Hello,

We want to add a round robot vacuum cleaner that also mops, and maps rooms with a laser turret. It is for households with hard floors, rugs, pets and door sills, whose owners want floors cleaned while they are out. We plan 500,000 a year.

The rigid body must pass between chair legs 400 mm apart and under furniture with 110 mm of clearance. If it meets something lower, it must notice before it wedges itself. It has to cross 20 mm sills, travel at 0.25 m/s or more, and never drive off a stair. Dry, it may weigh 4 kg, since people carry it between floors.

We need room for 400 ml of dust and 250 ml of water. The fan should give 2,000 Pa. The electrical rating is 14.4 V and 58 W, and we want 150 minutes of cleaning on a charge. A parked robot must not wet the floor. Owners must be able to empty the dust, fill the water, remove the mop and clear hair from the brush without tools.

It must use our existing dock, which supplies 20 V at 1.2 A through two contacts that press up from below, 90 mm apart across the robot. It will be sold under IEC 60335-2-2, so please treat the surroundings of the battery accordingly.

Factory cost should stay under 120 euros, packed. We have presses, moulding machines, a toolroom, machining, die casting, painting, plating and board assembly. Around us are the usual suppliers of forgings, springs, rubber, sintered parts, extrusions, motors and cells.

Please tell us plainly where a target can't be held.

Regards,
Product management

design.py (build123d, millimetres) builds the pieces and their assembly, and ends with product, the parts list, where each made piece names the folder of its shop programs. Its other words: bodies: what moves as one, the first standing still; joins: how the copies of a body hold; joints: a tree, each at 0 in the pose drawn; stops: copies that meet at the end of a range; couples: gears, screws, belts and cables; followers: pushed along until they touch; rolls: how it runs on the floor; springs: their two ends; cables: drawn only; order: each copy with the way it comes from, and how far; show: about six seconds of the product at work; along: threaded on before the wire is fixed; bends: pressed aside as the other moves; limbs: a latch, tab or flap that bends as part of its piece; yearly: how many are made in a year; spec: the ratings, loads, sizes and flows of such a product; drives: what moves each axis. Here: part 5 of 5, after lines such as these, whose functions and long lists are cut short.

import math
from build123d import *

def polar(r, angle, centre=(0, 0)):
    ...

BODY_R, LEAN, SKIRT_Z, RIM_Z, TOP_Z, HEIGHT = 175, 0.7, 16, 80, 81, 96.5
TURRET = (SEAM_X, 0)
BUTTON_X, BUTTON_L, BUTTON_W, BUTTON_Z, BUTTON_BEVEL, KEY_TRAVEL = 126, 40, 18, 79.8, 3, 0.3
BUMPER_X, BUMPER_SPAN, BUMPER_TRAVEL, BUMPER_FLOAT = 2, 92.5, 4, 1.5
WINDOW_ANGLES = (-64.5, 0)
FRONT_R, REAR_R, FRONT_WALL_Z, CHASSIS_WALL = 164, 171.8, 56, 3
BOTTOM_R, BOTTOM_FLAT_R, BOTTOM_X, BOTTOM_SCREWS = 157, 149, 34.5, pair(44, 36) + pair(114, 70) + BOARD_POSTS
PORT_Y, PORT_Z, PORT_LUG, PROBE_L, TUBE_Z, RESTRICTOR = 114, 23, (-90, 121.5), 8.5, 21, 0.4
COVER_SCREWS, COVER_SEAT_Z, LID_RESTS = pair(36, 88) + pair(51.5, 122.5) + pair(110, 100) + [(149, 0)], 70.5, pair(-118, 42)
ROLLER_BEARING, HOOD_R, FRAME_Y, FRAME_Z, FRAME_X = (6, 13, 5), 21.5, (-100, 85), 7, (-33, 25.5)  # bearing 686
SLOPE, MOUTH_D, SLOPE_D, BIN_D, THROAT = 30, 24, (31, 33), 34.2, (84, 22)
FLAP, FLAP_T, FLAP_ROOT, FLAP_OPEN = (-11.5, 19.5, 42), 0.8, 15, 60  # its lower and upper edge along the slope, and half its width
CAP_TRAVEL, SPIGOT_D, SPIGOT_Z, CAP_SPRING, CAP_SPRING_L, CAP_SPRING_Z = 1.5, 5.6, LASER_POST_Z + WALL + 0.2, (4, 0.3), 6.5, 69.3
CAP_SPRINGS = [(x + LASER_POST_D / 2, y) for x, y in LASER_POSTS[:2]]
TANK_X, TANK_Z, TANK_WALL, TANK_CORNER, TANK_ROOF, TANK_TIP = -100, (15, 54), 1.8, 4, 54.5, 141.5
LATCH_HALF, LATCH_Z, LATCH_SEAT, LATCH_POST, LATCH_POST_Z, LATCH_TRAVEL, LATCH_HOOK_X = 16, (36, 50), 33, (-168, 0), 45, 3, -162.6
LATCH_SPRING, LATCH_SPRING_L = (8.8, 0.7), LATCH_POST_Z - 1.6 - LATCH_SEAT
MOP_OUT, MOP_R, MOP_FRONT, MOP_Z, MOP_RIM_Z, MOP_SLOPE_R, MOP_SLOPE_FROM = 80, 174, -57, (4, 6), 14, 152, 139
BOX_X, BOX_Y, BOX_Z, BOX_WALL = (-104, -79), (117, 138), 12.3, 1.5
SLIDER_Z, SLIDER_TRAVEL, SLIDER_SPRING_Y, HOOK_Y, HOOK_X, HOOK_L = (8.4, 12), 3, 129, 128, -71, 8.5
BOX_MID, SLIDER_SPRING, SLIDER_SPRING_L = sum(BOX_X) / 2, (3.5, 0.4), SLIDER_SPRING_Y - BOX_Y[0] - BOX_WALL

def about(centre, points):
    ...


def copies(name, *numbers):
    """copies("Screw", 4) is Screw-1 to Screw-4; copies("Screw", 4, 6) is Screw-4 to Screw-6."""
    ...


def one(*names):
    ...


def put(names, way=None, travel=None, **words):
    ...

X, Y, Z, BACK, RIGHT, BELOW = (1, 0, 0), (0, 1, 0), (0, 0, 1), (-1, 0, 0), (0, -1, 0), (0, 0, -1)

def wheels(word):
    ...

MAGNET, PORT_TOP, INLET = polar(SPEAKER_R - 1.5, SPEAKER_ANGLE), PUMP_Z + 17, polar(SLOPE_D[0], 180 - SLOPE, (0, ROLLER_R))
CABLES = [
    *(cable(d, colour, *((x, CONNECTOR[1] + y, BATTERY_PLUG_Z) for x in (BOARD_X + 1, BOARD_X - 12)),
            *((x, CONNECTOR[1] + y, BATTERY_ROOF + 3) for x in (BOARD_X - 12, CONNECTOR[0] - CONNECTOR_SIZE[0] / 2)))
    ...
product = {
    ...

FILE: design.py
    "springs": [
        *wheels("springs"),
        *({"copy": f"Cap spring-{n}", "from": ["chassis", [x, y, CAP_SPRING_Z]], "to": ["turret cap", [x + CAP_SPRING_L, y, CAP_SPRING_Z]]} for n, (x, y) in enumerate(about(TURRET, CAP_SPRINGS), 1)),
        {"copy": "Tank latch spring-1", "from": ["tank", [*LATCH_POST, LATCH_SEAT]], "to": ["tank latch", [*LATCH_POST, LATCH_SEAT + LATCH_SPRING_L]]},
        *({"copy": f"Mop latch spring-{n}", "from": ["mop plate", [BOX_MID - MOP_OUT, side * (BOX_Y[0] + BOX_WALL), sum(SLIDER_Z) / 2]],
           "to": [f"{hand} mop latch", [BOX_MID - MOP_OUT, side * SLIDER_SPRING_Y, sum(SLIDER_Z) / 2]]} for n, hand, side in ((1, "left", 1), (2, "right", -1))),
    ],
    "bends": [["Bumper spring-1", "Bumper-1"], ["Bumper spring-2", "Bumper-1"], ["Throat-1", "Roller frame-1"]],
    "rolls": {"along": list(X), "wheels": [["left wheel", "Tyre-1"], ["right wheel", "Tyre-2"], ["caster roller", "Caster roller-1"]]},
    "drives": [
        *wheels("drives"),
        {"joint": "roller", "by": ["Roller motor-1", "Roller rotor-1"], "rated": 0.06, "peak": 0.13, "speed": 8100},  # the peak is the driver's current limit
        {"joint": "side brush", "by": ["Brush drive-1", "Brush shaft-1"], "rated": 0.03, "peak": 0.08, "speed": 1980},
        {"joint": "laser", "by": ["Laser motor-1", "Laser motor shaft-1"], "rated": 0.004, "peak": 0.012, "speed": 1800},
        {"joint": "fan", "by": ["Fan-1", "Impeller-1"], "rated": 0.016, "peak": 0.03, "speed": 90000},
        {"joint": "pump", "by": ["Pump-1", "Pump rotor-1"], "rated": 0.03, "peak": 0.08, "speed": 360},
    ],
    "cables": CABLES,
    "order": [
        put("Chassis-1"),
        put(copies("Cliff sensor", 6), Z, 70), put(copies("Cliff screw", 6), Z, 70),
        put(copies("Charging pad", 2), BELOW, 10), put(copies("Pad screw", 4), BELOW, 10),
        put(copies("Bumper spring", 2), Z, 70), put(copies("Spring screw", 2), Z, 70),
        {"group": "caster", "steps": [put("Caster fork-1"), put("Caster stem-1", Z, 10), put("Caster roller-1", BELOW, 20), put("Caster pin-1", Y, 35), put("Caster clip-1", Z, 10)]},
        put("@caster", BELOW, 40),
        put("Counterweight-1", Z, 40), put(copies("Weight screw", 2), Z, 30),
        put(one("Brush drive", "Brush shaft"), Z, 70), put(copies("Brush drive screw", 2), Z, 70),
        *wheels("order"),
        {"group": "roller motor", "steps": [put(one("Roller motor", "Roller rotor")), put("Roller pinion-1", Y, 10)]},
        {"group": "gearbox", "steps": [
            put("Gearbox case-1"), put(one("Drive bearing inner", "Drive bearing outer"), Y, 15), put("@roller motor", RIGHT, 15), put(copies("Roller motor screw", 2), Y, 15),
            put(copies("Gearbox pin", 2), Y, 15), put("Roller cluster gear-1", Y, 15), put("Idler gear-1", Y, 15), put("Roller gear-1", Y, 25), put("Gearbox lid-1", Y, 10),
            put(copies("Gearbox screw", 3), Y, 12)]},
        {"group": "roller module", "steps": [put("Roller frame-1"), put("@gearbox", Y, 50), put(copies("Frame screw", 2), Y, 25)]},
        put("@roller module", BELOW, 60),
        put(one("Left wheel plate", "Right wheel plate"), BELOW, 20), put(copies("Plate screw", 4) + copies("Ear screw", 2), BELOW, 15),
        *wheels("once held"),
        put(copies("Switch screw", 2), Z, 25),
        put("Throat-1", path=[[-15 * math.cos(math.radians(SLOPE)), 0, 15 * math.sin(math.radians(SLOPE))], [0, 0, 60]]),
        put("Duct seal-1", Z, 45),
        {"group": "duct", "steps": [put("Fan duct-1"), put("Filter seal-1", X, 10), put("Fan seal-1", Z, 35)]},
        put("@duct", Z, 50), put(copies("Duct screw", 2), Z, 40), put("Exhaust foam-1", Z, 45), put(one("Fan", "Impeller"), Z, 40), put(copies("Fan screw", 2), Z, 40),
        put("Exhaust duct-1", Z, 35), put(copies("Exhaust screw", 2), Z, 10),
        put("Water probe-1", path=[[0, 0, 4], [12.3, 0, 0], [0, 0, 60]]), put(one("Pump", "Pump rotor"), Z, 60), put(copies("Pump screw", 3), Z, 60),
        put("Speaker-1", Z, 60), put("Speaker screw-1", Z, 60),
        put(one("Wall sensor", "Dock receiver", "Bin sensor"), Z, 45), put(one("Cap switch", "Cap plunger"), Z, 20),
        put(one("Wall sensor screw", "Receiver screw", "Bin sensor screw", "Cap switch screw"), Z, 45),
        put("Battery connector-1", Z, 30), put(copies("Connector screw", 2), Z, 20),
        {"group": "board", "steps": [put("Main board-1"), put(one("Key switch", "Key plunger"), Z, 10), put(["Key switch-2", "Key plunger-2"], Z, 10), put(copies("Bump sensor", 2), Z, 10)]},
        put("@board", Z, 25), put(copies("Board screw", 5), Z, 25),
        {"group": "laser head", "steps": [
            put("Laser rotor-1"), put(one("Laser bearing inner", "Laser bearing outer"), BELOW, 10), put("Rotor coil-1", BELOW, 12), put("Ranger-1", Z, 10),
            put(copies("Ranger screw", 2), Z, 20), put("Laser hood-1", Z, 22)]},
        {"group": "laser unit", "steps": [
            put("Laser base-1"), put("Laser link-1", BELOW, 10), put("Index sensor-1", BELOW, 12), put(one("Laser motor", "Laser motor shaft"), BELOW, 15),
            put(copies("Laser motor screw", 2), Z, 15), put("Laser pulley-1", Z, 12), put("@laser head", Z, 15), put("Laser belt-1", in_place="opened"),
            put(copies("Cap spring", 2), Z, 10)]},
        put("@laser unit", Z, 35), put("Turret cap-1", Z, 25), put(copies("Turret screw", 4), Z, 30),
        {"group": "bin", "steps": [put("Bin-1"), put("Bin flap-1", path=[[-10, 0, 6], [0, 0, 50]]), put("Filter-1", Z, 50), put("Bin lid-1", Z, 25),
                                   put("Bin pin-1", Y, 40), put("Bin pin-2", RIGHT, 40)]},
        put("@bin", Z, 70),
        {"group": "lid", "steps": [put("Lid-1"), put(copies("Lid hinge", 2), BELOW, 15)]},
        {"group": "top", "steps": [put("Upper shell-1"), put("@lid", Z, 25), put("Button-1", Z, 15), put("Front cover-1", Z, 15), put(copies("Cover screw", len(COVER_SCREWS)), BELOW, 60)]},
        put("@top", Z, 90), put(copies("Shell screw", 8), BELOW, 70),
        {"group": "bumper", "steps": [put("Bumper-1"), put("Sensor window-1", (*polar(-1, WINDOW_ANGLES[0]), 0), 20), put("Sensor window-2", BACK, 20)]},
        put("@bumper", X, 190), put("Bumper strip-1", BELOW, 10), put(copies("Strip screw", 6), BELOW, 12),
        put("Battery-1", BELOW, 45), put("Bottom cover-1", BELOW, 20), put(copies("Bottom screw", len(BOTTOM_SCREWS)), BELOW, 15),
        {"group": "side brush", "steps": [put("Brush hub-1"), put("Side brush-1", Z, 15)]},
        put("Brush clip-1", BELOW, 10), put("@side brush", BELOW, 10),
        {"group": "tank", "steps": [put("Tank-1"), put("Tank valve-1", X, 10), put("Tank base-1", BELOW, 10), put("Fill plug-1", Z, 15), put("Tank latch spring-1", Z, 20),
                                    put("Tank latch-1", Z, 20), put("Latch screw-1", Z, 15)]},
        put("@tank", path=[[0, 0, -0.95], [-90, 0, 0]], turn={"at": [TANK_X, 0, 41], "axis": list(Y), "angle": -1.4}),
        {"group": "tray", "steps": [put("Mop tray-1"), put(one("Outlet tee", "Outlet elbow"), Z, 10)]},
        put("@tray", BELOW, 20), put(copies("Tray screw", 4), BELOW, 15),
        {"group": "end cap", "steps": [put("Roller cap-1"), put(one("Roller bearing inner", "Roller bearing outer"), Y, 10)]},
        {"group": "roller", "steps": [put("Roller tube-1"), put("Roller blades-1", Y, 170), put("Bristle row-1", Z, 25), put("Bristle row-2", BELOW, 25),
                                      put("@end cap", RIGHT, 10)]},
        put("@roller", path=[[0, -7, 0], [0, 0, -45]]),
        {"group": "guard", "steps": [put("Guard wire-1"), put("Roller guard-1", Z, 20), put("Squeegee-1", Z, 10)]},
        put("@guard", path=[[2, 0, -0.3], [0, 0, -20]], turn={"at": [FRAME_X[1], 0, FRAME_Z + 1], "axis": list(Y), "angle": -10}),
        {"group": "mop", "steps": [put("Mop plate-1"), put(copies("Mop button", 2), Z, 10), put(one("Left mop latch", "Right mop latch"), Z, 10),
                                   put(copies("Mop latch spring", 2), Z, 10), put(copies("Latch cap", 2), Z, 10), put(copies("Hook tape", 2), BELOW, 3)]},
        put("@mop", BACK, 60),
    ],
    "show": [
        {"move": {"left mop latch": SLIDER_TRAVEL, "right mop latch": SLIDER_TRAVEL}, "seconds": 0.3},
        {"move": {"mop plate": MOP_OUT}, "seconds": 1},
        {"move": {"left mop latch": 0, "right mop latch": 0, "button": -KEY_TRAVEL}, "seconds": 0.3},
        {"move": {"button": 0, "laser": 360, "fan": 720}, "seconds": 0.5},
        {"move": {"roll": 400, "laser": 2160, "fan": 5400, "roller": 2160, "side brush": 1440, "pump": 360}, "seconds": 3, "steady": True},
        {"move": {"bumper": -BUMPER_TRAVEL, "turret cap": -CAP_TRAVEL, "laser": 2340}, "seconds": 0.3},
        {"move": {"roll": 320, "bumper": 0, "turret cap": 0, "laser": 2880, "fan": 7200, "roller": 2880, "side brush": 1800}, "seconds": 0.9},
    ],
    "spec": {"size": [None, 2 * BODY_R, HEIGHT], "grams": 3500, "volts": 14.4, "watts": 58, "run_hours": 2.5, "flows": [
        {"of": "air", "bar": 0.02, "in": [INLET[0], 0, INLET[1]], "out": [*polar(REAR_R - 4, -145), 65], "open": {"bin flap": FLAP_OPEN}, "bore": 3},
        {"of": "water", "bar": 0.004, "in": [-140, 0, PORT_Z], "out": [PORT_LUG[0], PORT_Y, PORT_Z + 9], "bore": 1}]},
}
